Owners of small, flat-bottomed pools want the floor clean without a hose, a pump connection or a cable in the water. We sell online and need a cordless robotic pool cleaner that they switch on, drop in and lift out again. It must find its own way over the floor, sink upright by itself, and be emptied by hand without tools.

It travels by parcel carrier, ready assembled. Leaks, and small worn pieces that nobody can replace, are what bring such goods back. It lives in chlorinated water and sun, with sand about. One button and a charge display are enough. It must take our present charger, which gives 12.6 V at 1.8 A and needs a keyed 13 × 8 mm recess with two contacts 6.6 mm apart.

The maker is a plastics moulder that assembles by hand with screwdrivers. Its moulds can have two side slides at most.

| Need | Target or limit |
|---|---|
| Yearly volume | 50,000 |
| Floor cleaned on one charge | 70 m² |
| Water depth | 2 m |
| Running time | 2 h |
| Supply | 11.1 V nominal, 30 W |
| Protection | IP68; sealed spaces that hold the battery tested at 0.5 bar |
| Size | within 370 mm across, 200 mm high |
| Dry mass | 3.8 kg at most |
| Lifting out, full of water, by one hand | 100 N |
| Finest grit held back | 0.2 mm |
| Room for debris | 1 L at least |

# The design

**What the water and the lift ask**

1. **Load cases.** Two metres of water give 0.2 bar, and the leak test gives 0.5 bar. Lifting out gives 100 N at one end of the robot. The pumping budget is 30 W for two hours, and every moving joint outside the sealed space runs in sandy water.

**Moving without driven wheels**

2. **The pump's jet is the drive.** Driven wheels would need their own motors, gears and sealed shafts close to the sand. A cleaner must pump water anyway, so I throw that water out backwards. At about 115 L/min (1.92 kg/s) through a 58 × 29 mm outlet, the speed is 1.1 m/s and the thrust about 2.2 N. Four free wheels are then enough.

3. **Two pumps, run in turn.** One pump with a swinging nozzle would need another drive in the water. Two pumps facing opposite ways reverse the robot by switching. The idle outlet's flap is sucked shut, so the running pump draws through the filter.

4. **Steering by hand-set wheels.** The end wheels click to −15, 0 or +15 degrees. They stand 0.4 mm higher than the side wheels, so the robot rocks onto the leading one and only that one steers. Set at 0 and 15 degrees, it runs straight one way and returns on a radius of 120/tan 15° = 448 mm, which gives each pass a new heading.

**A small dry pod in a wet shell**

5. **Seal only what must be dry.** Sealing the whole 330 mm shell would put 85,500 mm² × 0.05 MPa = 4.3 kN on its joint in the leak test. The pod's lid takes 12,800 mm² × 0.05 = 640 N, or 46 N on each of 14 screws. A 3 mm cord in a 2.25 mm groove is squeezed by a quarter.

6. **Making it sink upright.** The pod displaces about a litre. Two steel bars of 20 × 60 × 30 mm add 0.57 kg at its floor, and two foam floats sit under the handle. Four 6 mm holes in the dome's roof let the air out.

**The pump shaft**

7. **Direct drive.** The propeller has a pitch of 26 mm. At 3,000 rpm that is 1.3 m/s through 1,780 mm², or 139 L/min without slip, so 115 L/min is a fair expectation. I estimate the torque at 0.057 N m, the motor's own drag included, against the motor's rated 0.06 and the 0.068 that its current limit allows. The current is 0.057/0.031 = 1.8 A. Back EMF and resistance take 9.7 + 1.2 = 10.9 V, which leaves 0.2 V for switches and leads at 11.1 V. Torque, with the seals' friction, must be measured, and the winding changed if the speed falls short. A reducer would add wear and gain nothing. The push along the shaft is at most 2π × 0.057/0.026 = 14 N, and the motor's two ball bearings must take it, which its maker has to confirm.

8. **Keeping sand from the seals.** Each shaft passes two spring-loaded lip seals with grease between them. The propeller's hub runs 0.5 mm above their boss and throws sand outward. Each motor hangs on its own loose plate, so its pilot centres in the seals' bore.

**Debris that stays in when the pumps stop**

9. **A trough under a flat filter.** Water rises through two floor slots, drops its load in the base and passes up through 180 micron mesh. A bag would be harder to rinse. Silicone leaves close the slots when the flow stops, and the drains in the floor have 180 micron mesh of their own. Soft lips on the filter frame press on the bowl and the pod, to keep grit from going round the mesh.

**Lifting and opening by hand**

10. **Four latches.** Screws would need a tool, and a bayonet ring would need a level seam; this seam arches from 59 to 94.5 mm. If one latch takes the whole 100 N, its most stressed neck, on average 2.2 mm thick and 5.2 mm off the line of pull, sees about 20 MPa. Its 5 mm pivot bar, moulded in the base, sees 100 × 37/12 over 12.3 mm³, or 25 MPa. The latches pull off their bars for replacement.

11. **The handle.** Six screws hold it from inside the dome. Tipping about the front pair, the lift puts about 70 N on each rear screw. The grip is hollow and ribbed.

12. **A button that depth cannot press.** A fully flexible 21 mm cap would push with 346 mm² × 0.02 MPa = 6.9 N, and the switch needs 2.6 N. Only the cap's middle yields, which leaves about 1 N. Switch and lamps sit in their own box under the handle's top panel, sealed with resin.

**Power and leads**

13. **Battery and boards.** Three lithium cells in series match the 12.6 V charger; two of 2.5 Ah in parallel give 5.0 Ah. The charging pins stay dead unless a charger is present. The controller holds the running pump to 3,000 rpm and 2.3 A, and cuts it on a jam or out of water, judged by motor current. Pod leads end in keyed plugs. The button's 230 mm lead joins the lid through a sealed M8 plug.

**Making**

- Shells, handle, ducts and outlet flaps: ASA, for sun. Pod and lid: PC-ABS. Wheels, forks and latches: acetal, which runs wet. Propellers: glass-filled nylon. Switch box: PC. At 50,000 a year all are injection moulded, with draft, ribs in place of thick walls and cored bosses. The dome needs one slide for each outlet, the two allowed.
- Filter: PP moulded onto cut mesh, then TPE lips moulded onto the frame.
- Drain meshes: cut from the filter's mesh and fixed with ASA cement, which soaks through the weave and grips it.
- Button: pressed silicone. Inlet flaps, pads and floats: die-cut sheet.
- Motor plates: stamped. Weights: sawn bar. Wheel pins: headed wire. Charging pins: turned.
- Bought: motors, battery, shaft seals, O-ring, M8 connector, bristles and screws.

**Assembly and service**

1. Press and pot the charging pins into the pod; add weights, battery, cradle and board.
2. Fit seals, lead socket and motors to the lid. Stand it on edge beside the pod, plug in its leads, close it and test for leaks.
3. Fit propellers and ducts.
4. Build and pot the switch box, fit it and the flaps to the handle, and screw the handle to the dome.
5. Plug in the button's lead and hang the pod in the dome by four screws.
6. Cement the drain meshes into the base, then fit its wheels, brushes and inlet flaps. Lay in the filter, lower the top and add the latches.

The owner opens the latches, lifts the top and rinses the filter. A new battery means opening the pod and repeating the leak test, so that is workshop work.

**Check against the brief**

- **Volume:** suited to moulding, as every rigid plastic piece is. Hand assembly, at 80 screws each, isn't shown: its time must be worked out.
- **70 m²:** to be tested. At an estimated 16 m/min, two hours give 1,920 m; two 83 mm slots sweep 319 m², but passes overlap unevenly. A 63 mm strip between the slots is left to the next pass. The main board has an accelerometer that can feel the robot stop at a wall; the controller's rule for then swapping pumps must still be written and tried.
- **2 m depth, IP68, 0.5 bar:** to be tested. Sand wear on the shaft seals is the main risk.
- **2 h:** to be tested. At the motor's rated torque, cells of 2.0 Ah would give only 4.0 Ah/2.05 A = 1.95 h. Cells of 2.5 Ah in the same size give 5.0 Ah/2.05 A = 2.4 h, but charging takes a quarter longer. The pump also slows as the battery drains.
- **11.1 V, 30 W:** met, at 23 W for the motor's rating and 29 W at most. With a limit of 3 A, an overload could draw 38 W from a full battery. Left to itself, a full battery would also drive an unjammed pump to about 3,400 rpm (11.0 + 1.5 = 12.5 V) and 1.8 × (3,400/3,000)² = 2.3 A. The controller therefore holds the speed to 3,000 rpm and the current to 2.3 A (2.3 × 12.6 = 29 W). The jam cut-out is at 2.2 A, between that and the rated 2.05 A; starting with sand in the pump must be tried.
- **Size:** met, 330 mm across and 177 mm high, within 370 and 200.
- **Mass:** met, 3.4 kg of 3.8.
- **100 N lift:** to be tested. The latch's pivot bar is the highest stress I have worked out; the grip itself is unproven, and its bending must be worked out before release.
- **0.2 mm grit:** met by the mesh while a pump runs. The lips' seal is to be tested. Open drains 2.5 mm wide would let 0.2 mm grit out when the pumps stop or the robot is lifted out, so the filter's 180 micron mesh covers them; how much slower the robot then drains has to be tested.
- **1 L debris:** met, about 1.5 L after wells and throats are taken off.
- **Charger:** met in size; the 13 × 8 mm recess and 6.6 mm contact spacing match. The key's place must be checked on the charger.
- **Emptying without tools:** met, by four hand-opened latches.
- **Worn pieces:** met for the latches, which pull off by hand, and for wheels with their forks, brushes and inlet flaps, which need a screwdriver. The shaft seals and the cemented drain meshes are workshop work; whether that will do must be asked of the buyer.
- **One button, charge display:** met, with three lamps.
- **Chlorine and sun:** not shown. The shafts' 420 steel can pit under the seals, and plain acetal weathers; a more resistant shaft and stabilised acetal must be chosen.
- **Sinking upright and parcel carriage:** to be tested. The centres of weight and buoyancy must be calculated first, and the battery needs its UN 38.3 report.
- **Fingers:** to be tested. Four vanes in each outlet would leave 10 mm gaps, so there are nine. They leave 61/10 − 2 = 4.1 mm at their feet and 4.8 mm at their thinner tops, and the smallest child's test probe is 5.6 mm thick. Vanes can bend, so reach to the propeller must still be tried with that probe. They fill a quarter of the duct's width; what they cost in flow, thrust and current has to be measured.

design.py (build123d, millimetres) builds the pieces and their assembly, and ends with product, the parts list, where each made piece names the folder of its shop programs. Its other words: bodies: what moves as one, the first standing still; joins: how the copies of a body hold; joints: a tree, each at 0 in the pose drawn; after: joints that move first; holds_by: the pair that keeps a setting, or hand, or load; flexible: thin and springy; rolls: how it runs on the floor; cables: drawn only; order: each copy with the way it comes from, and how far; show: about six seconds of the product at work; along: threaded on before the wire is fixed; in_place: wound, tied or threaded where it sits; limbs: a latch, tab or flap that bends as part of its piece; yearly: how many are made in a year; spec: the ratings, loads, sizes and flows of such a product; drives: what moves each axis. Part 1 of 3:

FILE: design.py
"""Cordless pool cleaner: two propeller pumps in a sealed pod drive it by their jets, in turn, over four free wheels.

x runs along the handle, from the nose to the grip. The floor is z = 0.
"""

import functools
import math

from build123d import *


# Both shells
RIM_R, WALL = 165, 3.2
SEAM_END_Z, SEAM_SIDE_Z, SEAM_KNEE_X, SEAM_BLEND_R = 59, 94.5, 138, 40
SEAM_GAP, LIP_H, LIP_R, LIP_PLAY, LIP_SEAT = 0.2, 3, 163.3, 0.3, 0.02  # lap joint inside the seam; the dome stands on its lip
DRAFT, LEAST_DRAFT = 1, 0.6
BOSS_D, PILOT_D, CLEAR_D = 6.5, 2.3, 3.2  # for ST2.9 thread-forming screws
SMALL_BOSS_D, SMALL_PILOT_D, SMALL_CLEAR_D = 5, 1.75, 2.4  # for ST2.2 thread-forming screws
CUP_D, CUP_BORE, CUP_FLOOR = 10, 6.8, 2  # sunk screw seats

# Base
SOLE_Z, SOLE_HALF, SOLE_CORNER_R, BASE_BAND_H = 10, 126, 139.5, 4
BOWL_FULLNESS = (1.9, 1.15, 1.9)  # of the flank at the ends, the corners and the sides
INNER_WALL = 2.8
WHEEL_CIRCLE_R, WELL_D, WELL_ROOF_Z, SOCKET_TOP_Z = 120, 52, 42.5, 48
THROAT_AT, THROAT_L, THROAT_W, THROAT_LIP = (92, -73), 83, 18, 0.8
THROAT_TOP_Z, THROAT_DRAFT = 39, 2.5
BRUSH_AT, BRUSH_L, BRUSH_W = (74, -66), 92, 12
BRUSH_H, BRUSH_FLOOR, BRUSH_SCREW_PITCH = 11, 3.4, 54.6
TUFTS, TUFT_PITCH, TUFT_D, TUFT_TIP_D, TUFT_DEPTH = 21, 4.2, 2.2, 4.8, 2.4
TUFT_BEND = 0.4  # the floor bends the tufts by so much
DRAIN_R, DRAIN_SIDE, DRAIN_L, DRAIN_W, WEEP_AT, WEEP_D = 118, 35, 6, 2.5, (35, 108), 2.5
DRAIN_MESH_R, DRAIN_MESH_L, DRAIN_MESH_W = 113, 17, 10  # on the trough's floor, over a slot and any weep hole beside it
LEAF_L, LEAF_W, LEAF_T, LEAF_SQUEEZED, LEAF_OPEN = 82.8, 17.8, 1, 0.8, 70  # inlet flaps
CLAMP_OFFSET, CLAMP_L, CLAMP_W, CLAMP_T = 10.2, 50, 6, 3
CLAMP_SCREW_COUNT, CLAMP_SCREW_PITCH, SPACER_D = 3, 20, 4.2
LEDGE_ANGLES, LEDGE_R = (25, 70, 110, 155), 141  # ribs under the filter's rim
SLEEVE_ROOM, SLEEVE_T, GUIDE_T, GUIDE_ANGLE, GUIDE_X = 8, 2.1, 1.3, 28, 22  # the sleeve stands off the pod, and ribs funnel it in

# Wheels and forks
WHEEL_D, WHEEL_W, HUB_D, HUB_L, TYRE_T = 38, 15, 8.6, 19.4, 2.5
PIN_D, PIN_L, PIN_HEAD_D, PIN_HEAD_H, PIN_PRESS, WHEEL_PLAY = 4, 28, 6.4, 1.6, 0.08, 0.25
FORK_GAP, CHEEK_T, CHEEK_W, CHEEK_END_R = 20, 3.6, 21, 6
DISC_R, DISC_T, STEM_D, STEM_PLAY = 23, 3, 7, 0.2
TONGUE_ROOT, TONGUE_W, TONGUE_T, PIP_R, PIP_D, PIP_H = 6, 7, 1.6, 20.5, 3, 0.8  # steering detent
STEER, STOP_R, STOP_D = 15, 22.5, 3
# The end wheels stand higher than the side wheels, so the jet rocks the robot onto whichever end leads, and only that wheel steers.
# Set at 0 and 15, it runs straight one way and comes back on an arc of 450 radius, which gives each pass a new heading.
END_LIFT = 0.4
WASHER_D, WASHER_T = 12, 1

# Latches; heights of the hook are from the pivot
LATCH_W, RECESS_W, RECESS_R, POCKET_R, PIVOT_R, BAR_D = 34.6, 37, 150.5, 152, 157.5, 5
PIVOT_END_Z, PIVOT_SIDE_Z = 54, 84
LATCH_TOP, LATCH_FACE, LATCH_T, BARREL_R, HEEL, HEEL_W, LATCH_OPEN = 23, 4.4, 2.3, 6.6, 7, 3.4, 90
CATCH_H, CATCH_T, CATCH_PLAY, HOOK_TIP, HOOK_T = 15, 3, 0.03, -0.7, 3.2
CLIP_BORE, CLIP_MOUTH, CLIP_END, CLIP_ROOT, CLIP_W, CLIP_T, CLIP_SLIT = 5.2, 4.3, -3.2, 4.2, 16, 1.3, 1  # spring jaw that snaps over the bar
FINGER_X, FINGER_W, FINGER_ROOT, FINGER_RISE, BRIDGE_T, TOOTH, TOOTH_W = -3.5, 3.6, -7.5, 0.35, 2.7, 1.2, 5  # spring finger that snaps behind the ledge

# Dome: for each angle round the rim, the crease (x, y, z), the shoulder's top edge (x, y) and the skirt's crown
BAND_H, BAND_LEAN, CREASE_BLEND = 11, 0.7, 0.22
DOME_ROWS = [
    (0, (153, 0, 85), (144, 0), 0.5),
    (12, (151, 31, 85), (143, 32), 0.5),
    (22, (146, 58, 85), (141, 58), 0),
    (29, (138.5, 76.5, 86), (136.5, 75), 0),
    (35, (126.5, 89.5, 89), (125, 85.5), 0),
    (44, (103, 98, 95), (104, 88.5), 0),
    (58, (70, 107, 104.5), (72, 86.5), 0),
    (73, (38, 113, 113), (38, 84), 0),
    (90, (0, 115, 120), (2, 82), 0),
    (106, (-33, 112, 123), (-27, 79.5), 0.5),
    (121, (-66, 106, 120.5), (-51, 76), 1.5),
    (135, (-92, 91, 119), (-68, 68), 3),
    (149, (-112, 66, 119), (-82, 50), 3.5),
    (164, (-125, 36, 119), (-91, 27), 3.5),
    (180, (-130, 0, 119), (-95, 0), 3.5),
]
ROOF_Z = 157
DECK_ARC = [(-62, ROOF_Z), (47, 135.8), (150, 94.5)]  # the shoulder's top edge from the side
CHANNEL_ROWS = [(76, 112.3, 49, 58), (99, 109.2, 47.5, 56.5), (119, 106.5, 46.2, 55), (133, 103.8, 45.4, 54), (143, 100, 45, 53.5), (151, 95, 44.5, 53)]  # x, floor, half widths below and above
CHANNEL_CROWN, CHANNEL_BLEND_R = 3, 3
OUTLET_X, OUTLET_LEAN = 81.5, 4.5
WINDOW_W, WINDOW_H, WINDOW_Z = 58, 29, 138.5
VENT_D, SKIRT_VENT, CHANNEL_VENT_X, CORNER_VENT, SIDE_VENT_Y = 2.5, (-82.7, 103), 133, (113.5, 108), 138
ROOF_VENTS, ROOF_VENT_D = [(-10, 22.5), (47, -52)], 6  # they let the dome's air out through the handle
# Cross-shaped ribs, one over each spoke, hold the filter down against the suction: angle and radius
HOLDERS = [(0, 143.3), (22.5, 156), (45, 152), (67.5, 148), (90, 143.3), (112.5, 148), (135, 152), (157.5, 156)]
HOLDER_ARM, HOLDER_PLAY = (6, 1.5), 0.2

# Rounded trapezoids: nose x, tail x, half widths at FRONT_X and REAR_X, corner radii at nose and tail
FRONT_X, REAR_X = -42, 120
PEDESTAL_ROWS = [(97, -98, 136, 71, 86.5, 22, 19), (ROOF_Z, -76, 92, 62, 79, 16, 12)]  # z first
HANDLE_ROWS = [  # depth under the top first
    (48, -86, 157.2, 80, 88.8, 43, 38),
    (14, -83, 155.5, 77, 86.8, 42, 37),
    (9.5, -82.4, 155.3, 75.2, 86.5, 41, 37),
    (5.5, -80.8, 155, 71.8, 86.1, 39.5, 36.5),
    (2.5, -79, 154.2, 68.5, 85.4, 37.5, 35.5),
    (0, -76.6, 152.2, 65.3, 83.8, 35, 34),
    (-1, -75.2, 150.6, 63.5, 82.5, 34, 33),
]
GRIP_ROWS = [(130, 83.7, 129.2, 61.8, 69.3, 10, 10), (171.5, 82.5, 129.8, 62.4, 69.9, 10.5, 10.5), (177, 75, 134.3, 66.5, 74, 15, 15)]
FIELD_ROWS = [(171, -69.5, 72, 57.5, 77, 29, 5), (176, -61.5, 70, 50, 69, 24, 5)]
PANEL_PLAN = (-75.8, 151.3, 64.4, 82.9, 34, 33)
PANEL_HOLE = (75.5, 134.3, 66.6, 74.1, 15, 15)

# Handle
TOP_Z, NOSE_X, NOSE_Z, SLOPE_X = 176, -76, 171.5, 55
GRIP_TAIL = (160, 159.5)  # where the grip's underside ends
HANDLE_WALL, PANEL_T, PANEL_PLAY = 2.8, 2.2, 0.15
RIB_T, RIB_PITCH, GRIP_RIBS, SIDE_RIBS_X = 1.6, 11.5, 12, (96, 107, 118)
BUTTON_X, BUTTON_D, LENS_X, LENS_L, LENS_W = 12.3, 21, -26.2, 28, 20.2
AIR_SLOT_X, AIR_SLOT_L, AIR_SLOT_W, PINHOLE_AT = 45.6, 12, 2.6, (-41.2, 44)
HANDLE_SCREWS = [(x, side * 51) for x in (-56, 0, 60) for side in (1, -1)]
PANEL_SCREWS = [(x, side * y) for x, y in ((-47, 34), (46, 40), (142.5, 34.5)) for side in (1, -1)]
PANEL_BOSS_Z = 163
DECK_WINDOW = (2, 104, 54)  # centre x, length, width
FLOAT_L, FLOAT_W, FLOAT_T, FLOAT_Y = 74, 38, 10, 46

# Outlet flaps
HINGE_X, HINGE_Z, KNUCKLE_Y, KNUCKLE_W, KNUCKLE_R = 85.5, 160.5, 12, 5, 4.1
KNUCKLE_SHIFT = (0.6, 0.7)  # out and up from the hinge, where the stop loads it
FLAP_W, FLAP_H, FLAP_T, FLAP_DROP, FLAP_CORNER_R, FLAP_OPEN = 67, 35.5, 4.2, 4.4, 5, 80
LUG_W, LUG_R, HORN, STUB_D, KNUCKLE_MOUTH = 4.4, 2.3, (5, 3.2), 4.1, 3.75

# Switch box under the top panel
BOX_X, BOX_L, BOX_W, BOX_RIM_Z, BOX_TOP_Z, BOX_WALL = -7.5, 77, 36, 161, 173.6, 2
BOX_SCREWS = [(x, side * 22.5) for x in (BUTTON_X, -30) for side in (1, -1)]
SKIRT_Z, SKIRT_T, TRAY_T, MOAT_W = 157.4, 1.2, 1.6, 2.4  # the seam between cover and tray lies at the bottom of a moat of resin
BUTTON_BOARD_L, BUTTON_BOARD_W, BUTTON_BOARD_Z, BOARD_T = 69, 29.4, 163.2, 1.6
BUTTON_SCREW_OUT = 11.7
BUTTON_BOARD_SCREWS = [(x, side * BUTTON_SCREW_OUT) for x in (BUTTON_X + BUTTON_SCREW_OUT, BUTTON_X - BUTTON_SCREW_OUT, -38) for side in (1, -1)]
SWITCH_H, SWITCH_GAP, LED_PITCH, NIPPLE_D, NIPPLE_BORE, NIPPLE_Z, LEAD_D = 4.3, 0.4, 7, 11, 7, 151, 3.6
DIAPHRAGM_D, DIAPHRAGM_T, CAP_FLANGE_D, CAP_FLANGE_T, CAP_SQUEEZED = 12, 1.5, 25.6, 2.5, 2
GLAND_D, GLAND_T, GLAND_H, RING_BORE, RING_T = 27, 1.3, 3.4, 14, 1.8

# Pod; its own x is its long axis
POD_TURN, POD_R, POD_FLAT, POD_CORNER_R, POD_DRAFT, SLEEVE_PLAY = 31.5, 64.6, 54.1, 10, 0.75, 0.4
PORT_AT, PORT_L, PORT_W = (33.4, -39.2), 13, 8
PORT_DEPTH, PORT_WALL, POT_DEPTH = 7, 2, 3.5
CONTACT_PITCH, CONTACT_D, CONTACT_TIP = 6.6, 2.5, 0.5
CONTACT_L, COLLAR_D, COLLAR_H, SOLDER_CUP_D, SOLDER_CUP_DEPTH = 14, 4, 1, 1.2, 2.5
POD_TOP_Z, FLANGE_W, FLANGE_T, LID_T = 90, 12.5, 4, 4
CORD_D, GROOVE_AT, GROOVE_W, GROOVE_DEPTH = 3, 1.8, 4, 2.25  # face seal to ISO 3601-2
LID_SCREW_OUT, LID_SCREW_ANGLE, LID_SCREW_X, LID_BOSS_H = 8, 24.5, 16, 11
GUSSET_T, LID_RIB_T, CROSS_RIB_X, CROSS_RIB_H, LONG_RIB_Y, LONG_RIB_H = 2, 2.4, 10.8, 8, 27, 6

# The lead's connector on the lid: M8 to IEC 61076-2-104, fixed by an M10 x 0.75 thread
LEAD_SOCKET_AT, LEAD_SOCKET_D, LEAD_SOCKET_H, LEAD_SOCKET_TAIL, LEAD_NUT_AF, LEAD_NUT_T = (0, -40), 10, 9, 9, 13, 3
LEAD_PLUG_D, LEAD_PLUG_L, LEAD_THREAD_D, LEAD_THREAD_L = 9.7, 28, 8, 6
LEAD_WASHER_D, LEAD_WASHER_T, LEAD_WASHER_SQUEEZED, LEAD_RECESS_D, LEAD_FLANGE_D, LEAD_SOCKET_FLAT = 13, 1.5, 1.2, 14.4, 17, 4.3

# Inside the pod
FLOOR_Z = SOLE_Z + WALL
CELL_D, PACK_L, PACK_Y = 18.5, 69, 5.5  # 18650 cells, three across and two high
PAD_T, PAD_SQUEEZED, FENCE_T, FENCE_PLAY = 4, 2.7, 2, 0.5
WEIGHT_X, WEIGHT_W, WEIGHT_H, WEIGHT_L = 42, 20, 30, 60
CRADLE_Z = FLOOR_Z + 2 * CELL_D + PAD_SQUEEZED
CRADLE_T, CRADLE_RIB_H, CRADLE_FOOT_Z = 2.8, 3, 23
CRADLE_SCREWS = [(37, 36), (-37, 36), (-37, -36), (10, -38)]
BOARD_Z, BOARD_L, BOARD_W = 60, 72, 90
BOARD_SCREWS = [(x, y) for x in (-22, 22) for y in (-22, 22)]
XH_PITCH, XH_W, XH_H, XH_MATED_H = 2.5, 5.8, 7, 9.8  # JST XH
SOCKETS = {"battery": (-12, 36, 5), "charge": (26, -34, 2), "rear motor": (28, 33, 3), "front motor": (-28, -33, 3), "button": (0, 0, 6)}  # x, y, ways

# Pumps
PUMP_X = 40
MOTOR_D, MOTOR_L, MOTOR_PILOT_D, MOTOR_PILOT_H, MOTOR_PCD = 36, 28, 11.9, 4, 25
CAN_T, MOTOR_FACE_T, STATOR_D, STATOR_L, BELL_D = 0.8, 6.5, 28, 13, 33.8
PLATE_Z, PLATE_T, PLATE_R, PLATE_SCREW_R, PLATE_EAR_W, PLATE_HOLE_D = 85, 1.5, 18.5, 23, 8.6, 3.6
PLATE_ANGLES = (60, 180, 300)
SHAFT_D, SHAFT_FLAT, SHAFT_TOP_Z, SHAFT_TIP_D, SHAFT_LEAD_IN = 4, 1.5, 113, 3, 20
SEAL_D, SEAL_H, SEAL_Z, SEALS = 12, 4, 89.5, 2  # radial lip seals 4 x 12 x 4, in tandem, with grease between them
SLINGER_GAP = 0.5  # under the propeller's hub, which throws the sand off the way to the seals
PROP_D, PROP_HUB_D, PROP_Z, PROP_TOP_Z, BLADES, BLADE_SPAN, BLADE_PITCH = 48.6, 10, 104, 115, 4, 68, 26
BLADE_ROOT_W, BLADE_TIP_W = 2.4, 9.6  # of a level cut through a blade
SHROUD_D, SHROUD_Z, DUCT_Z, DUCT_T, GUARD_BARS, GUARD_BAR_W = 50, 104.5, 119, 2.5, 11, 1.6
CAGE_Z, CAGE_BARS, CAGE_BAR = 98.5, 30, (2.1, 1.4)  # no gap in the inlet's cage is wider than 4.5
NOZZLE_X, VANES, VANE_T = 62, 9, 2  # no gap between vanes is wider than 4.8; the smallest child's test probe is 5.6 thick
DUCT_FOOT_Z = 104
DUCT_FEET = [(24, 55.5), (14, -8), (45, -26)]
DUCT_EARS = [(71, 44), (71, -44)]

# Filter
FILTER_Z, FILTER_T, FILTER_RIB_W, FILTER_RIM_W, FILTER_RING_R, FILTER_COLLAR_Z, MESH_T = 54, 3, 5, 6, 112, 62, 0.2
FILTER_INSET, MESH_INSET, COLLAR_T, COLLAR_FUNNEL = 5, 1.5, 3.4, 25
WIPER_T, WIPER_PRESS, RIM_ROOT, COLLAR_ROOT = 1, 0.4, 3, 1  # soft lips against the bowl and the pod; the rim's thick root leads the melt round

UP = (Align.CENTER, Align.CENTER, Align.MIN)
FAR = 260
LID_TOP_Z = POD_TOP_Z + LID_T
SEAL_TOP_Z = SEAL_Z + SEALS * SEAL_H
BOX_ROOF_Z, BUTTON_BOARD_TOP_Z = BOX_TOP_Z - BOX_WALL, BUTTON_BOARD_Z + BOARD_T
PORT_ROOF_Z = SOLE_Z + PORT_DEPTH + INNER_WALL
LUG_Y = KNUCKLE_Y + (KNUCKLE_W + LUG_W) / 2 + 0.25
CONTACT_BELOW = PORT_ROOF_Z - SOLE_Z - 1
PUMP_AT = Vector(PUMP_X, 0).rotate(Axis.Z, POD_TURN)
WHEELS_AT = [(WHEEL_CIRCLE_R, 0, END_LIFT), (-WHEEL_CIRCLE_R, 0, END_LIFT), (0, WHEEL_CIRCLE_R, 0), (0, -WHEEL_CIRCLE_R, 0)]
LATCHES = [(0, PIVOT_END_Z), (90, PIVOT_SIDE_Z), (180, PIVOT_END_Z), (270, PIVOT_SIDE_Z)]
CLAMP_AT = (THROAT_AT[0] + CLAMP_OFFSET, THROAT_AT[1])
CLAMP_SCREWS = [(CLAMP_AT[0], CLAMP_AT[1] + (k - CLAMP_SCREW_COUNT // 2) * CLAMP_SCREW_PITCH) for k in range(CLAMP_SCREW_COUNT)]
PLATE_SCREWS = [tuple((Vector(PLATE_SCREW_R, 0).rotate(Axis.Z, angle) + (PUMP_X, 0)).rotate(Axis.Z, end))[:2] for end in (0, 180) for angle in PLATE_ANGLES]
BRUSH_SCREWS = [(BRUSH_AT[0], BRUSH_AT[1] + k * BRUSH_SCREW_PITCH / 2) for k in (-1, 1)]
LID_SCREWS = [
    *(tuple(Vector(POD_R + LID_SCREW_OUT, 0).rotate(Axis.Z, end + k * LID_SCREW_ANGLE))[:2] for end in (0, 180) for k in range(-2, 3)),
    *((x, side * (POD_FLAT + LID_SCREW_OUT)) for x in (-LID_SCREW_X, LID_SCREW_X) for side in (1, -1)),
]


# Shapes that many pieces use


def tan(degrees):
    return math.tan(math.radians(degrees))


def polar(radius, degrees, z=0):
    return Vector(radius, 0, z).rotate(Axis.Z, degrees)


def both_ends(points):
    """The points, and their twins half a turn about the upright axis."""
    return [*points, *((-x, -y) for x, y in points)]


def post(z0, z1, d, draft=DRAFT):
    """A round boss or core pin, d across at z0, that narrows toward z1."""
    height, plane = abs(z1 - z0), Plane((0, 0, z0), z_dir=(0, 0, z1 - z0))
    return Solid.make_cone(d / 2, d / 2 - height * tan(draft), height, plane) if draft else Solid.make_cylinder(d / 2, height, plane)


def pilot(z0, z1, d=PILOT_D):
    """A cored hole with a lead-in at z0. A deep one has draft, and is d across halfway down."""
    draft = LEAST_DRAFT if abs(z1 - z0) > 6 else 0
    return post(z0, z1, d + abs(z1 - z0) * tan(draft), draft).fuse(post(z0, z0 + math.copysign(0.5, z1 - z0), d + 0.7, 45))


def drafted(outline, z0, z1, draft=DRAFT, offset=0):
    """A prism of outline(offset) at z0, whose sides lean in toward z1."""
    sections = ((z0, offset), (z1, offset - abs(z1 - z0) * tan(draft)))
    return Solid.make_loft([outline(grow).outer_wire().moved(Pos(0, 0, z)) for z, grow in sections], ruled=True)


def oblong(length, width, radius=0):
    """An outline for drafted(): a rectangle, with round corners, or a slot if they meet."""
    def outline(grow):
        with BuildSketch(mode=Mode.PRIVATE) as sketch:
            size = (length + 2 * grow, width + 2 * grow)
            if 2 * radius >= min(length, width):
                SlotOverall(max(size), min(size), rotation=0 if length > width else 90)
            elif radius:
                RectangleRounded(*size, radius + grow)
            else:
                Rectangle(*size)
        return sketch.face()
    return outline


def plan(nose, tail, front_w, rear_w, front_r, rear_r, inset=0):
    """A rounded trapezoid."""
    width = lambda x: front_w + (rear_w - front_w) * (x - FRONT_X) / (REAR_X - FRONT_X) - inset
    nose, tail = nose + inset, tail - inset
    with BuildSketch(mode=Mode.PRIVATE) as sketch:
        Polygon((nose, -width(nose)), (tail, -width(tail)), (tail, width(tail)), (nose, width(nose)), align=None)
        fillet(sketch.vertices().group_by(Axis.X)[0], front_r - inset)
        fillet(sketch.vertices().group_by(Axis.X)[-1], rear_r - inset)
    return sketch.face()


def lofted(rows, inset=0, drop=0):
    return Solid.make_loft([plan(*row, inset).outer_wire().moved(Pos(0, 0, z - drop)) for z, *row in rows], ruled=True)


def skinned(belts, parameters):
    """A solid between two level rings of points. Each belt is smooth through its rings and starts where the last one ends."""
    wires, faces = [], []
    for belt in belts:
        wires = wires[-1:] + [Wire([Edge.make_spline(list(points), periodic=True, parameters=parameters)]) for points in belt]
        faces = (faces or [Face(wires[0])]) + list(Shell.make_loft(wires, ruled=len(wires) == 2).faces())
    return Solid(Shell([*faces, Face(wires[-1])])).fix()


def level(points, z):
    return [Vector(p.X, p.Y, z) for p in points]


def rings_inside(meridians, inset, first, last=None):
    """Rings of a surface that lies inset under the meridians. Its ends are mitred to the faces whose normals are first and last."""
    moved = []
    for k, line in enumerate(meridians):
        before, after = meridians[k - 1], meridians[(k + 1) % len(meridians)]
        rising = [line[min(j + 1, len(line) - 1)] - line[max(j - 1, 0)] for j in range(len(line))]
        normals = [((b - p).normalized() + (p - a).normalized()).cross(up).normalized() for a, p, b, up in zip(before, line, after, rising)]
        for j, other in ((0, first), (-1, last)):
            if other:
                normals[j] = (normals[j] + other[k]) / (1 + normals[j].dot(other[k]))
        moved.append([p - n * inset for p, n in zip(line, normals)])
    return list(zip(*moved))


def arc_z(arc, x):
    curve = Edge.make_three_point_arc(*arc)
    return curve.arc_center.Y + math.sqrt(curve.radius**2 - (x - curve.arc_center.X) ** 2)


def seam_z(x):
    return max(SEAM_END_Z, arc_z([(-SEAM_KNEE_X, SEAM_END_Z), (0, SEAM_SIDE_Z), (SEAM_KNEE_X, SEAM_END_Z)], x))


@functools.cache
def under_seam(lift=0):
    """All that lies under the seam, which is level at the ends and arches over the sides."""
    end, side = SEAM_END_Z + lift, SEAM_SIDE_Z + lift
    with BuildPart() as space:
        with BuildSketch(Plane.XZ) as profile:
            with BuildLine():
                ThreePointArc((-SEAM_KNEE_X, end), (0, side), (SEAM_KNEE_X, end))
                Polyline((SEAM_KNEE_X, end), (FAR, end), (FAR, -FAR), (-FAR, -FAR), (-FAR, end), (-SEAM_KNEE_X, end))
            make_face()
            fillet([v for v in profile.vertices() if abs(v.X) < RIM_R], SEAM_BLEND_R)
        extrude(amount=FAR, both=True)
    return space.part


def under_line(arc, tail, drop=0):
    """All that lies under a side profile: level, then an arc, then straight to each point of tail, then level."""
    arc, tail = ([(x, z - drop) for x, z in points] for points in (arc, tail))
    with BuildPart() as space:
        with BuildSketch(Plane.XZ):
            with BuildLine():
                if len(arc) == 3:
                    ThreePointArc(*arc)
                Polyline(arc[-1], *tail, (FAR, tail[-1][1]), (FAR, -FAR), (-FAR, -FAR), (-FAR, arc[0][1]), arc[0])
            make_face()
        extrude(amount=FAR, both=True)
    return space.part


def latch_bay(back_r, z0, z1, grow=0, draft=LEAST_DRAFT):
    """The room for the latch at +x, from back_r outward; it widens from z0 toward z1."""
    depth = 40
    return drafted(oblong(depth, RECESS_W, 1.5), z0, z1, -draft, grow).moved(Pos(back_r + depth / 2, 0))


def flatted(d, flat):
    """An outline for drafted(): a circle with a flat at +x."""
    def outline(grow):
        with BuildSketch(mode=Mode.PRIVATE) as sketch:
            Circle(d / 2 + grow)
            with Locations((flat + grow, 0)):
                Rectangle(d, d, align=(Align.MIN, Align.CENTER), mode=Mode.SUBTRACT)
        return sketch.face()
    return outline


def pod_outline(grow=0):
    with BuildSketch(mode=Mode.PRIVATE) as sketch:
        with Locations(Rot(0, 0, 90)):
            Circle(POD_R + grow)
        Rectangle(FAR, 2 * (POD_FLAT + grow), mode=Mode.INTERSECT)
        fillet(sketch.vertices(), POD_CORNER_R + grow)
    return sketch.face()


def round_pod(angles, xs):
    """Places on the outline of the pod's sole, with +x outward: at angles on both round ends, and at xs on both flats."""
    ends = [Rot(0, 0, end + angle) * Pos(POD_R, 0) for end in (0, 180) for angle in angles]
    return ends + [Rot(0, 0, side) * Pos(POD_FLAT, x) for side in (90, 270) for x in xs]


def pod_grown(z):
    """How far the pod's drafted side stands outside its sole's outline at height z."""
    return (z - SOLE_Z) * tan(POD_DRAFT)


# Base


@functools.cache
def bowl_body(inset=0):
    """A rounded square sole that swells into the round rim."""
    angles, meridians = list(range(0, 360, 10)), []
    for angle in angles:
        lean, square = math.cos(math.radians(2 * angle)), math.cos(math.radians(4 * angle))
        sole_r = (SOLE_HALF + SOLE_CORNER_R + (SOLE_HALF - SOLE_CORNER_R) * square) / 2
        end, corner, side = BOWL_FULLNESS
        fullness = ((end + side) / 2 * (1 + square) + corner * (1 - square) + (end - side) * lean) / 2
        height = seam_z(polar(RIM_R, angle).X) - BASE_BAND_H - SOLE_Z
        swell = lambda s: 0.9 * (1 - (1 - s) ** fullness) + 0.1 * s
        meridians.append([polar(sole_r + (RIM_R - 0.2 - sole_r) * swell(s), angle, SOLE_Z + height * s) for s in (0, 0.1, 0.23, 0.39, 0.58, 0.79, 1)])
    rings = rings_inside(meridians, inset, [Vector(0, 0, -1)] * len(angles), [polar(1, a) for a in angles])
    band = [polar(RIM_R + 0.2 - inset, a, seam_z(polar(RIM_R, a).X) + 2 * LIP_H) for a in angles]
    return skinned([rings, [band], [level(band, SEAM_SIDE_Z + 20)]], [*angles, 360])


def throat_outline(grow=0):
    return oblong(THROAT_W, THROAT_L, THROAT_W / 2)(grow).moved(Pos(THROAT_AT))


def brush_outline(grow=0):
    return oblong(BRUSH_W, BRUSH_L, 2)(grow).moved(Pos(BRUSH_AT))


@functools.cache
def base_room(depth=1):
    """The debris trough, depth wall thicknesses inside the base's outer face."""
    wall, inner = WALL * depth, INNER_WALL * depth
    with BuildPart() as room:
        add(bowl_body(wall))
        with Locations(*WHEELS_AT):
            add(post(0, WELL_ROOF_Z + inner, WELL_D + 2 * inner + 0.4), mode=Mode.SUBTRACT)
        with PolarLocations(0, 2):
            add(drafted(throat_outline, 0, THROAT_TOP_Z, THROAT_DRAFT, wall + 0.1), mode=Mode.SUBTRACT)
            add(drafted(brush_outline, 0, SOLE_Z + BRUSH_H + inner, DRAFT, inner + 0.4), mode=Mode.SUBTRACT)
        for angle, _ in LATCHES:
            add(latch_bay(RECESS_R, SEAM_SIDE_Z + 25, 0, wall - 0.45), rotation=(0, 0, angle), mode=Mode.SUBTRACT)
    return room.part


def sleeve_bore():
    """A funnel that is close round the pod only at the sole, so that a tilted pod neither jams nor misses it."""
    flare = math.degrees(math.atan((SLEEVE_ROOM - SLEEVE_PLAY) / (FILTER_Z - SOLE_Z)))
    return drafted(pod_outline, SOLE_Z, FILTER_Z + 1, -flare, SLEEVE_PLAY).rotate(Axis.Z, POD_TURN)


def lap_zone(lift, radius, margin):
    """Where the base's lip stands inside the dome's band: round the rim, but not at the latches."""
    with BuildPart() as zone:
        add(post(SEAM_END_Z - 10, SEAM_SIDE_Z + 10, 2 * radius, 0))
        add(under_seam(lift), mode=Mode.INTERSECT)
        with PolarLocations(RIM_R, 4):
            Box(60, RECESS_W + 2 * (WALL + margin), FAR, mode=Mode.SUBTRACT)
    return zone.part


@functools.cache
def make_base():
    with BuildPart() as inside:
        # Ledges under the filter's rim
        for angle in LEDGE_ANGLES:
            for turn in (angle, angle + 180):
                add(drafted(oblong(30, 1.4), FILTER_Z, SOLE_Z, -LEAST_DRAFT).moved(Pos(LEDGE_R + 15, 0)), rotation=(0, 0, turn))
        add(bowl_body(WALL / 2), mode=Mode.INTERSECT)
    with BuildPart() as sleeve:
        # The trough's inner wall, and the ribs inside it that guide the pod
        add(drafted(pod_outline, FILTER_Z, FLOOR_Z - 1, -LEAST_DRAFT, SLEEVE_ROOM + 0.3 + SLEEVE_T))
        add(drafted(pod_outline, FILTER_Z, FLOOR_Z - 1, LEAST_DRAFT, SLEEVE_ROOM + 0.3), mode=Mode.SUBTRACT)
        with Locations(*round_pod((-GUIDE_ANGLE, 0, GUIDE_ANGLE), (-GUIDE_X, GUIDE_X))):
            add(drafted(oblong(SLEEVE_ROOM + 1, GUIDE_T), FILTER_Z - 1, FLOOR_Z - 1, -LEAST_DRAFT).moved(Pos((SLEEVE_ROOM + 1) / 2, 0)))
    with BuildPart() as under_rim:
        add(under_seam())
        add(lap_zone(LIP_H, LIP_R, 1.5))
    with BuildPart() as base:
        add(bowl_body())
        with PolarLocations(0, 2):
            add(drafted(throat_outline, SOLE_Z - THROAT_LIP, THROAT_TOP_Z - 1, -DRAFT, WALL - 0.3))
        add(base_room(), mode=Mode.SUBTRACT)
        add(under_rim.part, mode=Mode.INTERSECT)
        add([inside.part, sleeve.part.rotate(Axis.Z, POD_TURN)])
        add(sleeve_bore(), mode=Mode.SUBTRACT)
        # Suction throats, with bosses for the inlet flaps' clamps, and brush pockets
        with Locations(*both_ends(CLAMP_SCREWS)):
            add(post(THROAT_TOP_Z, FLOOR_Z - 1, SMALL_BOSS_D, -LEAST_DRAFT))
            add(pilot(THROAT_TOP_Z, THROAT_TOP_Z - 10, SMALL_PILOT_D), mode=Mode.SUBTRACT)
        with PolarLocations(0, 2):
            add(drafted(throat_outline, 0, THROAT_TOP_Z + 1, THROAT_DRAFT, 0.15), mode=Mode.SUBTRACT)
            add(drafted(brush_outline, 0, SOLE_Z + BRUSH_H, DRAFT, 0.35), mode=Mode.SUBTRACT)
        with Locations(*both_ends(BRUSH_SCREWS)):
            add(post(SOLE_Z, THROAT_TOP_Z, CLEAR_D, 0), mode=Mode.SUBTRACT)
        # Wheel wells, each with a socket for the fork's stem
        with Locations(*WHEELS_AT):
            add(post(0, WELL_ROOF_Z, WELL_D + 0.4), mode=Mode.SUBTRACT)
            add(post(WELL_ROOF_Z + 1, SOCKET_TOP_Z, WASHER_D))
            add(pilot(WELL_ROOF_Z, SOCKET_TOP_Z, STEM_D + STEM_PLAY), mode=Mode.SUBTRACT)
        # End wells have three detents and one stop; side wells one detent and two stops, which lock the fork
        for x, y, z in WHEELS_AT:
            detents, stops = ((-STEER, 0, STEER), (0,)) if x else ((0,), (-STEER, STEER))
            with Locations(*(polar(PIP_R, a) + (x, y, z) for a in detents)):
                add(post(WELL_ROOF_Z, WELL_ROOF_Z + PIP_H + 0.2, PIP_D + 0.1, 40), mode=Mode.SUBTRACT)
            with Locations(*(polar(STOP_R, 180 + a) + (x, y, z) for a in stops)):
                add(post(WELL_ROOF_Z + 1, WELL_ROOF_Z - DISC_T, STOP_D))
        # Drains beside the wells
        with BuildSketch():
            with PolarLocations(DRAIN_R, 4):
                with Locations((0, DRAIN_SIDE), (0, -DRAIN_SIDE)):
                    SlotOverall(DRAIN_L, DRAIN_W, rotation=90)
            with GridLocations(2 * WEEP_AT[0], 2 * WEEP_AT[1], 2, 2):
                Circle(WEEP_D / 2)
        extrude(amount=FLOOR_Z + 7, mode=Mode.SUBTRACT)
        # Latch recesses, each spanned by its pivot bar
        for angle, z in LATCHES:
            add([latch_bay(RECESS_R, z, 0), latch_bay(RECESS_R, z, z + 30)], rotation=(0, 0, angle), mode=Mode.SUBTRACT)
            with Locations(Rot(0, 0, angle) * Pos(PIVOT_R, 0, z)):
                Cylinder(BAR_D / 2, RECESS_W + WALL, rotation=(90, 0, 0))
    return base.part


def clip_lip(grow, side):
    """One lip of the clip's mouth, from the bore out to the end of its lead-in."""
    bore, mouth = CLIP_BORE / 2 - grow, CLIP_MOUTH / 2 - grow
    throat = -math.sqrt(bore**2 - mouth**2)
    return [(x, side * z) for x, z in ((throat, mouth), (throat - 0.6, mouth), (CLIP_END - grow, mouth + 0.7))]


def latch_outline(grow=0):
    """The latch from the side: finger lip, hook, plate, barrel, fixed jaw and the heel that stops it. The origin is on the pivot."""
    face, back, bore, root = LATCH_FACE + grow, LATCH_FACE - LATCH_T - grow, CLIP_BORE / 2 - grow, CLIP_ROOT - grow
    under, over, tip = CATCH_H + CATCH_PLAY - grow, CATCH_H + HOOK_T + grow, HOOK_TIP - grow
    roof, sill, jaw = bore + CLIP_T + CLIP_SLIT, CLIP_BORE / 2 - CLIP_SLIT + grow, -BAR_D / 2 - 1.7 - grow
    with BuildSketch(mode=Mode.PRIVATE) as sketch:
        with BuildLine():
            lip = [(face, 11), (face, LATCH_TOP + grow), (back, LATCH_TOP + grow)]
            hook = [(back, over), (tip, over), (tip, under + 0.4), (tip + 0.6, under), (back, under)]
            recess = [(back, roof), (root, roof), (root, sill), (math.sqrt(bore**2 - sill**2), sill)]
            fixed_jaw = [*clip_lip(grow, -1), (CLIP_END - grow, jaw), (-grow, jaw - 0.8), (-grow, -HEEL - grow), (HEEL_W + grow, -HEEL - grow)]
            Polyline(*lip, *hook, *recess)
            ThreePointArc(recess[-1], (bore, 0), fixed_jaw[0])
            Polyline(*fixed_jaw)
            ThreePointArc(fixed_jaw[-1], (BARREL_R + grow, 1), lip[0])
        make_face()
    return sketch.face()


def spring_jaw_outline(grow=0):
    under, over = CLIP_BORE / 2 - grow, CLIP_BORE / 2 + CLIP_T + grow
    with BuildSketch(mode=Mode.PRIVATE) as sketch:
        Polygon(*clip_lip(grow, 1)[::-1], (-0.7, under), (CLIP_ROOT + 1, under), (CLIP_ROOT + 1, over), (CLIP_END - grow, over), align=None)
    return sketch.face()


def make_latch():
    """+x points away from the robot. The hook carries the load; the finger only keeps the latch from swinging open."""
    inner, outer, end = FINGER_X - FINGER_W / 2, FINGER_X + FINGER_W / 2, LATCH_W / 2
    top = CATCH_H + HOOK_T
    with BuildPart() as latch:
        for outline, width in ((latch_outline, LATCH_W), (spring_jaw_outline, CLIP_W)):
            add([Plane.XZ * drafted(outline, 0, side * width / 2, LEAST_DRAFT) for side in (1, -1)])
        # Cheeks of the lip
        with Locations(*((1.4, side * (end - 0.9), CATCH_H + 1.5) for side in (1, -1))):
            Box(3, 1.8, LATCH_TOP - CATCH_H - 1.7, align=UP)
        # The finger runs from a bridge at one end of the hook to the other end
        with BuildSketch(Plane.YZ.offset(inner)):
            Polygon((-end, CATCH_H + FINGER_RISE), (end, CATCH_H), (end, top), (-end, top), align=None)
        extrude(amount=FINGER_W)
        with Locations((outer, -end, top)):
            Box(HOOK_TIP - outer + 0.5, end + FINGER_ROOT, BRIDGE_T, align=(Align.MIN, Align.MIN, Align.MAX))
        # Its tooth rides over the ledge on a 28 degree ramp, and lets go on one of 56
        with BuildSketch(Plane.XZ.offset(-end)):
            Polygon((inner, CATCH_H), (outer - 1.3, CATCH_H - TOOTH), (outer - 0.8, CATCH_H - TOOTH), (outer, CATCH_H), (outer, top), (inner, top), align=None)
        extrude(amount=TOOTH_W)
    return latch.part


def make_wheel():
    hub, rim, web = HUB_D / 2, WHEEL_D / 2, TYRE_T / 2
    bore = (PIN_D + WHEEL_PLAY) / 2
    half = [(bore, 2.8), (bore + 0.07, HUB_L / 2 - 0.4), (bore + 0.4, HUB_L / 2), (hub - 0.2, HUB_L / 2), (hub, web), (rim - TYRE_T - 0.1, web), (rim - TYRE_T + 0.1, WHEEL_W / 2), (rim - 1, WHEEL_W / 2), (rim - 0.2, WHEEL_W / 2 - 0.8)]
    with BuildPart() as wheel:
        with BuildSketch(Plane.XZ):
            Polygon(*((r, -z) for r, z in half), (rim, 0), *half[::-1], align=None)
        revolve(axis=Axis.Z)
        with PolarLocations((hub + rim - TYRE_T) / 2, 6):
            Box(rim - TYRE_T - hub + 1.5, RIB_T, TYRE_T + 5.6)
    return wheel.part


def make_fork():
    """Its origin is on the floor, under the stem."""
    under, axle = WELL_ROOF_Z - DISC_T, WHEEL_D / 2
    with BuildPart() as fork:
        with BuildSketch(Plane.XY.offset(under)):
            Circle(DISC_R)
            SlotArc(Edge.make_three_point_arc(*(polar(STOP_R, 180 + a) for a in (-STEER, 0, STEER))), STOP_D + 0.1, mode=Mode.SUBTRACT)
            with Locations((TONGUE_ROOT, 0)):
                Rectangle(DISC_R, TONGUE_W + 3, align=(Align.MIN, Align.CENTER), mode=Mode.SUBTRACT)
        extrude(amount=DISC_T)
        # Spring tongue with the detent's pip
        with Locations((TONGUE_ROOT, 0, WELL_ROOF_Z)):
            Box(DISC_R - TONGUE_ROOT, TONGUE_W, TONGUE_T, align=(Align.MIN, Align.CENTER, Align.MAX))
        with Locations((PIP_R, 0)):
            add(post(WELL_ROOF_Z, WELL_ROOF_Z + PIP_H, PIP_D, 40))
        # Cheeks, thinner toward their tips
        with BuildSketch(Plane.XZ) as cheek:
            with Locations((0, axle)):
                Circle(CHEEK_END_R)
            Polygon((-CHEEK_END_R + 0.15, axle - 1.3), (CHEEK_END_R - 0.15, axle - 1.3), (CHEEK_W / 2, under), (-CHEEK_W / 2, under), align=None)
        sides = extrude(cheek.sketch, amount=DISC_R, both=True, mode=Mode.PRIVATE)
        with Locations(*((0, side * (FORK_GAP + CHEEK_T) / 2) for side in (1, -1))) as cheeks:
            blades = [drafted(oblong(2 * CHEEK_W, CHEEK_T), under, axle - CHEEK_END_R - 1, LEAST_DRAFT).moved(place) for place in cheeks.locations]
        add([sides & blade for blade in blades])
        with Locations((0, 0, axle)):
            Cylinder((PIN_D - PIN_PRESS) / 2, 2 * DISC_R, rotation=(90, 0, 0), mode=Mode.SUBTRACT)
        add(post(WELL_ROOF_Z, SOCKET_TOP_Z + STEM_PLAY, STEM_D, 0))
        chamfer(fork.edges().group_by(Axis.Z)[-1], 0.4)
        add(pilot(SOCKET_TOP_Z + STEM_PLAY, under), mode=Mode.SUBTRACT)
    return fork.part


def make_wheel_pin():
    with BuildPart() as pin:
        add(post(0, -PIN_L, PIN_D, 0))
        chamfer(pin.edges().sort_by(Axis.Z)[0], 0.5)
        Cylinder(PIN_HEAD_D / 2, PIN_HEAD_H, align=UP)
        chamfer(pin.edges().sort_by(Axis.Z)[-1], 0.5)
    return pin.part


def make_brush_strip():
    outline = oblong(BRUSH_W, BRUSH_L, 2)
    with BuildPart() as strip:
        add(drafted(outline, 0, BRUSH_H))
        add(drafted(outline, BRUSH_H, BRUSH_FLOOR, DRAFT, -1.7), mode=Mode.SUBTRACT)
        with GridLocations(0, BRUSH_SCREW_PITCH, 1, 2):
            add(post(BRUSH_FLOOR, BRUSH_H, BOSS_D - 0.5))
            add(pilot(BRUSH_H, BRUSH_FLOOR), mode=Mode.SUBTRACT)
        with GridLocations(0, TUFT_PITCH, 1, TUFTS):
            Cylinder(TUFT_D / 2, TUFT_DEPTH, align=UP, mode=Mode.SUBTRACT)
    return strip.part


def make_bristles():
    """A row of soft nylon tufts that fan out until their tips touch, drawn at their free length. Both rows press on the floor with about 1 N."""
    with BuildPart() as bristles:
        with GridLocations(0, TUFT_PITCH, 1, TUFTS):
            Cylinder(TUFT_D / 2 + 0.045, TUFT_DEPTH, align=UP)
            Cone(TUFT_TIP_D / 2, TUFT_D / 2, SOLE_Z + TUFT_BEND, align=(Align.CENTER, Align.CENTER, Align.MAX))
    return bristles.part


def make_inlet_flap():
    """Its origin is over the middle of the throat."""
    with BuildPart() as leaf:
        with BuildSketch() as sheet:
            SlotOverall(LEAF_L, LEAF_W, rotation=90)
            with Locations((CLAMP_OFFSET, 0)):
                RectangleRounded(CLAMP_W + 2, CLAMP_L, 2)
                with GridLocations(0, CLAMP_SCREW_PITCH, 1, CLAMP_SCREW_COUNT):
                    Circle(SPACER_D / 2 + 0.1, mode=Mode.SUBTRACT)
        extrude(sheet.sketch, amount=LEAF_T)
    return leaf.part


def make_drain_mesh():
    """Keeps the grit in when the water runs out."""
    with BuildPart() as mesh:
        with BuildSketch():
            RectangleRounded(DRAIN_MESH_L, DRAIN_MESH_W, 2)
        extrude(amount=MESH_T)
    return mesh.part


def make_flap_clamp():
    """Its spacers pass through the flap and seat on the bosses, which sets the squeeze."""
    with BuildPart() as clamp:
        add(drafted(oblong(CLAMP_W, CLAMP_L, 2), 0, CLAMP_T, 2))
        with GridLocations(0, CLAMP_SCREW_PITCH, 1, CLAMP_SCREW_COUNT):
            add(post(0, -LEAF_SQUEEZED, SPACER_D, 10))
            add(post(-LEAF_SQUEEZED, CLAMP_T, SMALL_CLEAR_D, 0), mode=Mode.SUBTRACT)
    return clamp.part


# Filter


@functools.cache
def bowl_outline(inset, z):
    """The inside of the base at height z, drawn at z = 0."""
    with BuildSketch(mode=Mode.PRIVATE) as sketch:
        add(bowl_body(WALL + inset).intersect(Face.make_rect(2 * FAR, 2 * FAR, Plane.XY.offset(z))).faces()[0].moved(Pos(0, 0, -z)))
        with PolarLocations(RECESS_R + 20, 4):
            add(oblong(40, RECESS_W, 1.5)(WALL + 0.25 + inset), mode=Mode.SUBTRACT)
    return sketch.face()


def filter_outline(inset=0):
    """The frame, or what lies inset within both its edges."""
    with BuildSketch(mode=Mode.PRIVATE) as sketch:
        add(bowl_outline(FILTER_INSET + inset, FILTER_Z))
        add(pod_outline(SLEEVE_ROOM + inset), rotation=POD_TURN, mode=Mode.SUBTRACT)
    return sketch.face()


@functools.cache
def make_filter_mesh():
    with BuildPart() as mesh:
        with BuildSketch():
            add(filter_outline(MESH_INSET))
            # The frame is fed through this slot
            with Locations((FILTER_RING_R, 0)):
                SlotOverall(2 * FILTER_RIB_W, FILTER_RIB_W - 0.4, mode=Mode.SUBTRACT)
        extrude(amount=MESH_T, dir=(0, 0, 1))
    return mesh.part


@functools.cache
def make_filter_frame():
    """A ribbed ring, moulded onto the mesh, with a collar that funnels the pod in."""
    collar = FILTER_COLLAR_Z - FILTER_Z
    with BuildPart() as frame:
        extrude(filter_outline(), amount=FILTER_T, dir=(0, 0, 1))
        with BuildSketch():
            add(filter_outline(FILTER_RIM_W))
            with BuildSketch(mode=Mode.SUBTRACT):
                Circle(FILTER_RING_R + FILTER_RIB_W / 2)
                Circle(FILTER_RING_R - FILTER_RIB_W / 2, mode=Mode.SUBTRACT)
            with PolarLocations(RIM_R / 2, 8):
                Rectangle(RIM_R, FILTER_RIB_W, mode=Mode.SUBTRACT)
            with PolarLocations(FILTER_RING_R + 30, 8, start_angle=22.5):
                Rectangle(60, FILTER_RIB_W, mode=Mode.SUBTRACT)
        extrude(amount=FILTER_T, mode=Mode.SUBTRACT)
        # Stiffening fins on the ring and the spokes
        add(post(FILTER_T, collar, 2 * FILTER_RING_R + 2))
        add(post(FILTER_T, collar, 2 * FILTER_RING_R - 2, -DRAFT), mode=Mode.SUBTRACT)
        with PolarLocations(FILTER_RING_R - 17, 8):
            add(drafted(oblong(89, 2), FILTER_T, collar - 0.5))
        add(drafted(pod_outline, FILTER_T, collar, DRAFT, SLEEVE_ROOM + COLLAR_T), rotation=(0, 0, POD_TURN))
        add(drafted(pod_outline, FILTER_T, collar, -COLLAR_FUNNEL, SLEEVE_ROOM), rotation=(0, 0, POD_TURN), mode=Mode.SUBTRACT)
        add(make_filter_mesh(), mode=Mode.SUBTRACT)
    return frame.part


def make_rim_lip():
    """Moulded onto the frame's outer edge and drawn free; the bowl bends it up all round."""
    low = (FILTER_T - WIPER_T) / 2
    with BuildPart() as lip:
        extrude(bowl_outline(FILTER_INSET - RIM_ROOT, FILTER_Z), amount=FILTER_T, dir=(0, 0, 1))
        extrude(bowl_outline(-WIPER_PRESS, FILTER_Z + FILTER_T / 2).moved(Pos(0, 0, low)), amount=WIPER_T, dir=(0, 0, 1))
        extrude(bowl_outline(FILTER_INSET, FILTER_Z), amount=FILTER_T, dir=(0, 0, 1), mode=Mode.SUBTRACT)
    return lip.part


def make_collar_lip():
    """Moulded onto the frame's inner edge and drawn free; the pod bends it down, and the suction then presses it tighter."""
    with BuildPart() as lip:
        with BuildSketch():
            add(pod_outline(SLEEVE_ROOM), rotation=POD_TURN)
            add(pod_outline(SLEEVE_ROOM - COLLAR_ROOT), rotation=POD_TURN, mode=Mode.SUBTRACT)
        extrude(amount=FILTER_T)
        with BuildSketch(Plane.XY.offset((FILTER_T - WIPER_T) / 2)):
            add(pod_outline(SLEEVE_ROOM), rotation=POD_TURN)
            add(pod_outline(pod_grown(FILTER_Z + FILTER_T / 2) - WIPER_PRESS), rotation=POD_TURN, mode=Mode.SUBTRACT)
        extrude(amount=WIPER_T)
    return lip.part

# Dome


def dome_meridian(angle, crease, top, crown):
    band = polar(RIM_R - BAND_LEAN, angle, seam_z(polar(RIM_R, angle).X) + BAND_H)
    crease, top = Vector(crease), Vector(*top, arc_z(DECK_ARC, top[0]) if top[0] > DECK_ARC[0][0] else ROOF_Z)
    points = []
    for t in (k / 7 for k in range(-7, 10)):
        past = max(t, 0) if abs(t) >= CREASE_BLEND else (t + CREASE_BLEND) ** 2 / (4 * CREASE_BLEND)
        points.append(crease + (top - crease) * past + (band - crease) * (past - t) + Vector(0, 0, crown * max(0, -4 * t * (1 + t))))
    return points


@functools.cache
def dome_body(inset=0):
    """The band, the skirt and the shoulder."""
    rows = DOME_ROWS + [(360 - a, (c[0], -c[1], c[2]), (t[0], -t[1]), crown) for a, c, t, crown in DOME_ROWS[-2:0:-1]]
    angles, meridians = [row[0] for row in rows], [dome_meridian(*row) for row in rows]
    rings = rings_inside(meridians, inset, [polar(1, a) for a in angles])
    foot = [line[0] + polar(1.5 * BAND_LEAN - inset, a, -1.5 * BAND_H) for a, line in zip(angles, meridians)]
    return skinned([[level(foot, 0), foot], rings[:1], rings[1:], [level(rings[-1], TOP_Z + 20)]], [*angles, 360])


def pedestal_body(inset=0, drop=0):
    """The hump under the handle that houses the ducts."""
    return lofted(PEDESTAL_ROWS, inset, drop)


def outlet_wall(depth=0):
    """The leaning back wall of the jet channel at +x, or a plane depth behind its face."""
    return Plane((OUTLET_X - depth, 0, ROOF_Z), x_dir=(0, 1, 0), z_dir=(1, 0, tan(OUTLET_LEAN)))


@functools.cache
def channel_body(grow=0):
    with BuildPart() as channel:
        for x, floor, foot_w, top_w in CHANNEL_ROWS:
            foot, top, low = foot_w + grow, top_w + grow, floor - CHANNEL_CROWN / 2 - grow
            with BuildSketch(Plane.YZ.offset(x)) as section:
                with BuildLine():
                    ThreePointArc((-foot, low), (0, low + CHANNEL_CROWN), (foot, low))
                    Polyline((foot, low), (top, TOP_Z), (-top, TOP_Z), (-foot, low))
                make_face()
                fillet([v for v in section.vertices() if v.Y < ROOF_Z], CHANNEL_BLEND_R + grow)
        loft()
        split(bisect_by=outlet_wall(grow), keep=Keep.TOP)
    return channel.part


@functools.cache
def dome_form(inset=0):
    """The dome as a solid, or the room that lies inset within it."""
    with BuildPart() as form:
        add(dome_body(inset))
        add(under_line(DECK_ARC, [(200, 70)], inset), mode=Mode.INTERSECT)
        add(pedestal_body(0.8 * inset, inset))
        with PolarLocations(0, 2):
            add(channel_body(inset), mode=Mode.SUBTRACT)
        for angle, _ in LATCHES:
            floor = seam_z(polar(RIM_R, angle).X) + (-15 if inset else WALL)
            add(latch_bay(POCKET_R, floor, ROOF_Z, inset), rotation=(0, 0, angle), mode=Mode.SUBTRACT)
    return form.part


def outlet_window(reach):
    """The outlet at +x, from inside the wall to reach outside it."""
    opening = drafted(oblong(WINDOW_W, WINDOW_H, 4), OUTLET_X - WALL - 1, OUTLET_X + reach, -LEAST_DRAFT)
    return Plane.YZ * opening.moved(Pos(0, WINDOW_Z))


def ear_core():
    """Cores out the long bosses that carry the ducts."""
    return post(ROOF_Z + 1, DUCT_Z + DUCT_T + 13.5, 4.6, LEAST_DRAFT)


@functools.cache
def make_dome():
    with BuildPart() as filter_holders:
        for angle, radius in HOLDERS:
            with Locations(*(Rot(0, 0, angle + end) * Pos(radius, 0) for end in (0, 180))):
                for size in (HOLDER_ARM, HOLDER_ARM[::-1]):
                    add(drafted(oblong(*size), FILTER_Z + FILTER_T + HOLDER_PLAY, ROOF_Z - 35, -LEAST_DRAFT))
        add(dome_form(0.7 * WALL), mode=Mode.INTERSECT)
    with BuildPart() as dome:
        add(dome_form())
        add(dome_form(WALL), mode=Mode.SUBTRACT)
        add(under_seam(SEAM_GAP), mode=Mode.SUBTRACT)
        add(lap_zone(LIP_H + LIP_SEAT, LIP_R + LIP_PLAY, 1), mode=Mode.SUBTRACT)
        add(filter_holders.part)
        # The floor of each latch pocket ends in the ledge that the latch hooks over
        for angle, z in LATCHES:
            seam = seam_z(polar(RIM_R, angle).X)
            with Locations(Rot(0, 0, angle)):
                with Locations((PIVOT_R + CATCH_T / 2, 0, seam - 5)):
                    Box(20, RECESS_W - 0.1, 5 + WALL + 0.5, align=(Align.MIN, Align.CENTER, Align.MIN), mode=Mode.SUBTRACT)
                with Locations((PIVOT_R, 0)):
                    add(drafted(oblong(CATCH_T - 0.1, RECESS_W + WALL), seam + WALL - 0.5, z + CATCH_H, LEAST_DRAFT))
        with PolarLocations(0, 2):
            add(outlet_window(10), mode=Mode.SUBTRACT)
        # Bosses for the ducts; holes for the handle's screws and the button's lead
        with Locations(*both_ends(DUCT_EARS)):
            add(post(DUCT_Z + DUCT_T, ROOF_Z - 1, BOSS_D + 0.5, -DRAFT))
            add([pilot(DUCT_Z + DUCT_T, DUCT_Z + DUCT_T + 11.5), ear_core()], mode=Mode.SUBTRACT)
        with Locations(*HANDLE_SCREWS):
            add(post(ROOF_Z - WALL - 1, ROOF_Z, CLEAR_D, 0), mode=Mode.SUBTRACT)
        add(pilot(ROOF_Z, ROOF_Z - WALL - 1, NIPPLE_D + 0.4), mode=Mode.SUBTRACT)
        # Air vents
        with Locations(SKIRT_VENT, (SKIRT_VENT[0], -SKIRT_VENT[1]), (CHANNEL_VENT_X, 0), (-CHANNEL_VENT_X, 0)):
            add(post(SEAM_END_Z + 30, WINDOW_Z, VENT_D, 0), mode=Mode.SUBTRACT)
        with Locations(*both_ends([CORNER_VENT, (CORNER_VENT[0], -CORNER_VENT[1]), (0, SIDE_VENT_Y)])):
            add(post(SEAM_END_Z + BAND_H, WINDOW_Z, VENT_D, 0), mode=Mode.SUBTRACT)
        with Locations(*both_ends(ROOF_VENTS)):
            add(post(ROOF_Z, ROOF_Z - WALL - 1, ROOF_VENT_D), mode=Mode.SUBTRACT)
    return dome.part


def make_outlet_flap():
    """Its origin is on the hinge; +x is the way of the jet."""
    middle = -FLAP_DROP - FLAP_H / 2
    outline = oblong(FLAP_W, FLAP_H, FLAP_CORNER_R)
    with BuildPart() as flap:
        add(Plane.YZ * drafted(outline, -FLAP_T, 0, 2).moved(Pos(0, middle)))
        fillet(flap.faces().sort_by(Axis.X)[-1].edges(), 2.5)
        add(Plane.YZ * drafted(outline, -FLAP_T, -2, 15, -2).moved(Pos(0, middle)), mode=Mode.SUBTRACT)
        with Locations(*((-FLAP_T / 2, side * KNUCKLE_Y, -FLAP_DROP) for side in (1, -1))):
            Box(FLAP_T, KNUCKLE_W + 0.5, 1.6, mode=Mode.SUBTRACT)
        with Locations(*((-FLAP_T / 2, side * LUG_Y, -FLAP_DROP) for side in (1, -1))):
            Box(FLAP_T, LUG_W, 0.6, mode=Mode.SUBTRACT)
        # Lugs with their stop horns, and stub axles that point inward
        for side in (1, -1):
            with BuildSketch(Plane.XZ.offset(-side * LUG_Y)):
                Circle(LUG_R)
                Polygon((-2, 0), (-2, -FLAP_DROP - 1.5), (0, -FLAP_DROP - 4), (2.4, -FLAP_DROP - 1), (2.4, -1), (1.6, 0), align=None)
                Polygon((0, 0), (1.6, -1.4), (HORN[0], HORN[1] - 2.2), HORN, (0, LUG_R - 0.1), align=None)
            extrude(amount=LUG_W / 2, both=True)
            with Locations((0, side * (KNUCKLE_Y + 0.25), 0)):
                Cylinder(STUB_D / 2, KNUCKLE_W + 0.5, rotation=(90, 0, 0))
    return flap.part


# Handle


def top_z(x):
    return min(TOP_Z, TOP_Z - (TOP_Z - NOSE_Z) * (SLOPE_X - x) / (SLOPE_X - NOSE_X))


def under_top(drop=0):
    return under_line([(2 * NOSE_X, top_z(2 * NOSE_X))], [(SLOPE_X, TOP_Z)], drop)


def under_handle(lift=0):
    return under_line([DECK_ARC[0], (0, arc_z(DECK_ARC, 0)), DECK_ARC[1]], [GRIP_TAIL], -lift)


def points_round(face):
    """Four points on each edge, counter-clockwise."""
    points, middle = [], face.center()
    for edge in sorted(face.edges(), key=lambda e: math.atan2(e.center().Y + 1, e.center().X - middle.X) % math.tau):
        run = [edge @ (k / 4) for k in range(5)]
        points += (run if (run[0] - middle).cross(run[1] - middle).Z > 0 else run[::-1])[:-1]
    return points


def handle_rings(inset):
    return [[Vector(p.X, p.Y, top_z(p.X) - drop - inset * max(0, 0.7 - drop / 20)) for p in points_round(plan(*row, inset))] for drop, *row in HANDLE_ROWS]


def handle_body(inset=0):
    """The slab's flank and its rounded top edge."""
    rings, lengths = handle_rings(inset), [0]
    for a, b in zip(rings[1], rings[1][1:] + rings[1][:1]):
        lengths.append(lengths[-1] + (b - a).length)
    return skinned([[level(rings[0], 0), rings[0]], rings[1:2], rings[2:], [level(rings[-1], TOP_Z + 20)]], lengths)


@functools.cache
def handle_form(depth=0):
    """The handle as a solid, or the room that lies depth wall thicknesses within it."""
    inset = HANDLE_WALL * depth
    with BuildPart() as form:
        add(handle_body(inset))
        add(under_top(inset + PANEL_T * (depth > 0)), mode=Mode.INTERSECT)
        add(lofted(GRIP_ROWS, -inset, 0.4 * inset), mode=Mode.SUBTRACT)
    return form.part


def panel_outline(grow=0):
    with BuildSketch(mode=Mode.PRIVATE) as sketch:
        add(plan(*PANEL_PLAN, -grow))
        add(plan(*PANEL_HOLE, grow), mode=Mode.SUBTRACT)
    return sketch.face()


def panel_cup():
    """Takes one of the top panel's bosses."""
    return post(PANEL_BOSS_Z, TOP_Z, CUP_BORE, -DRAFT)
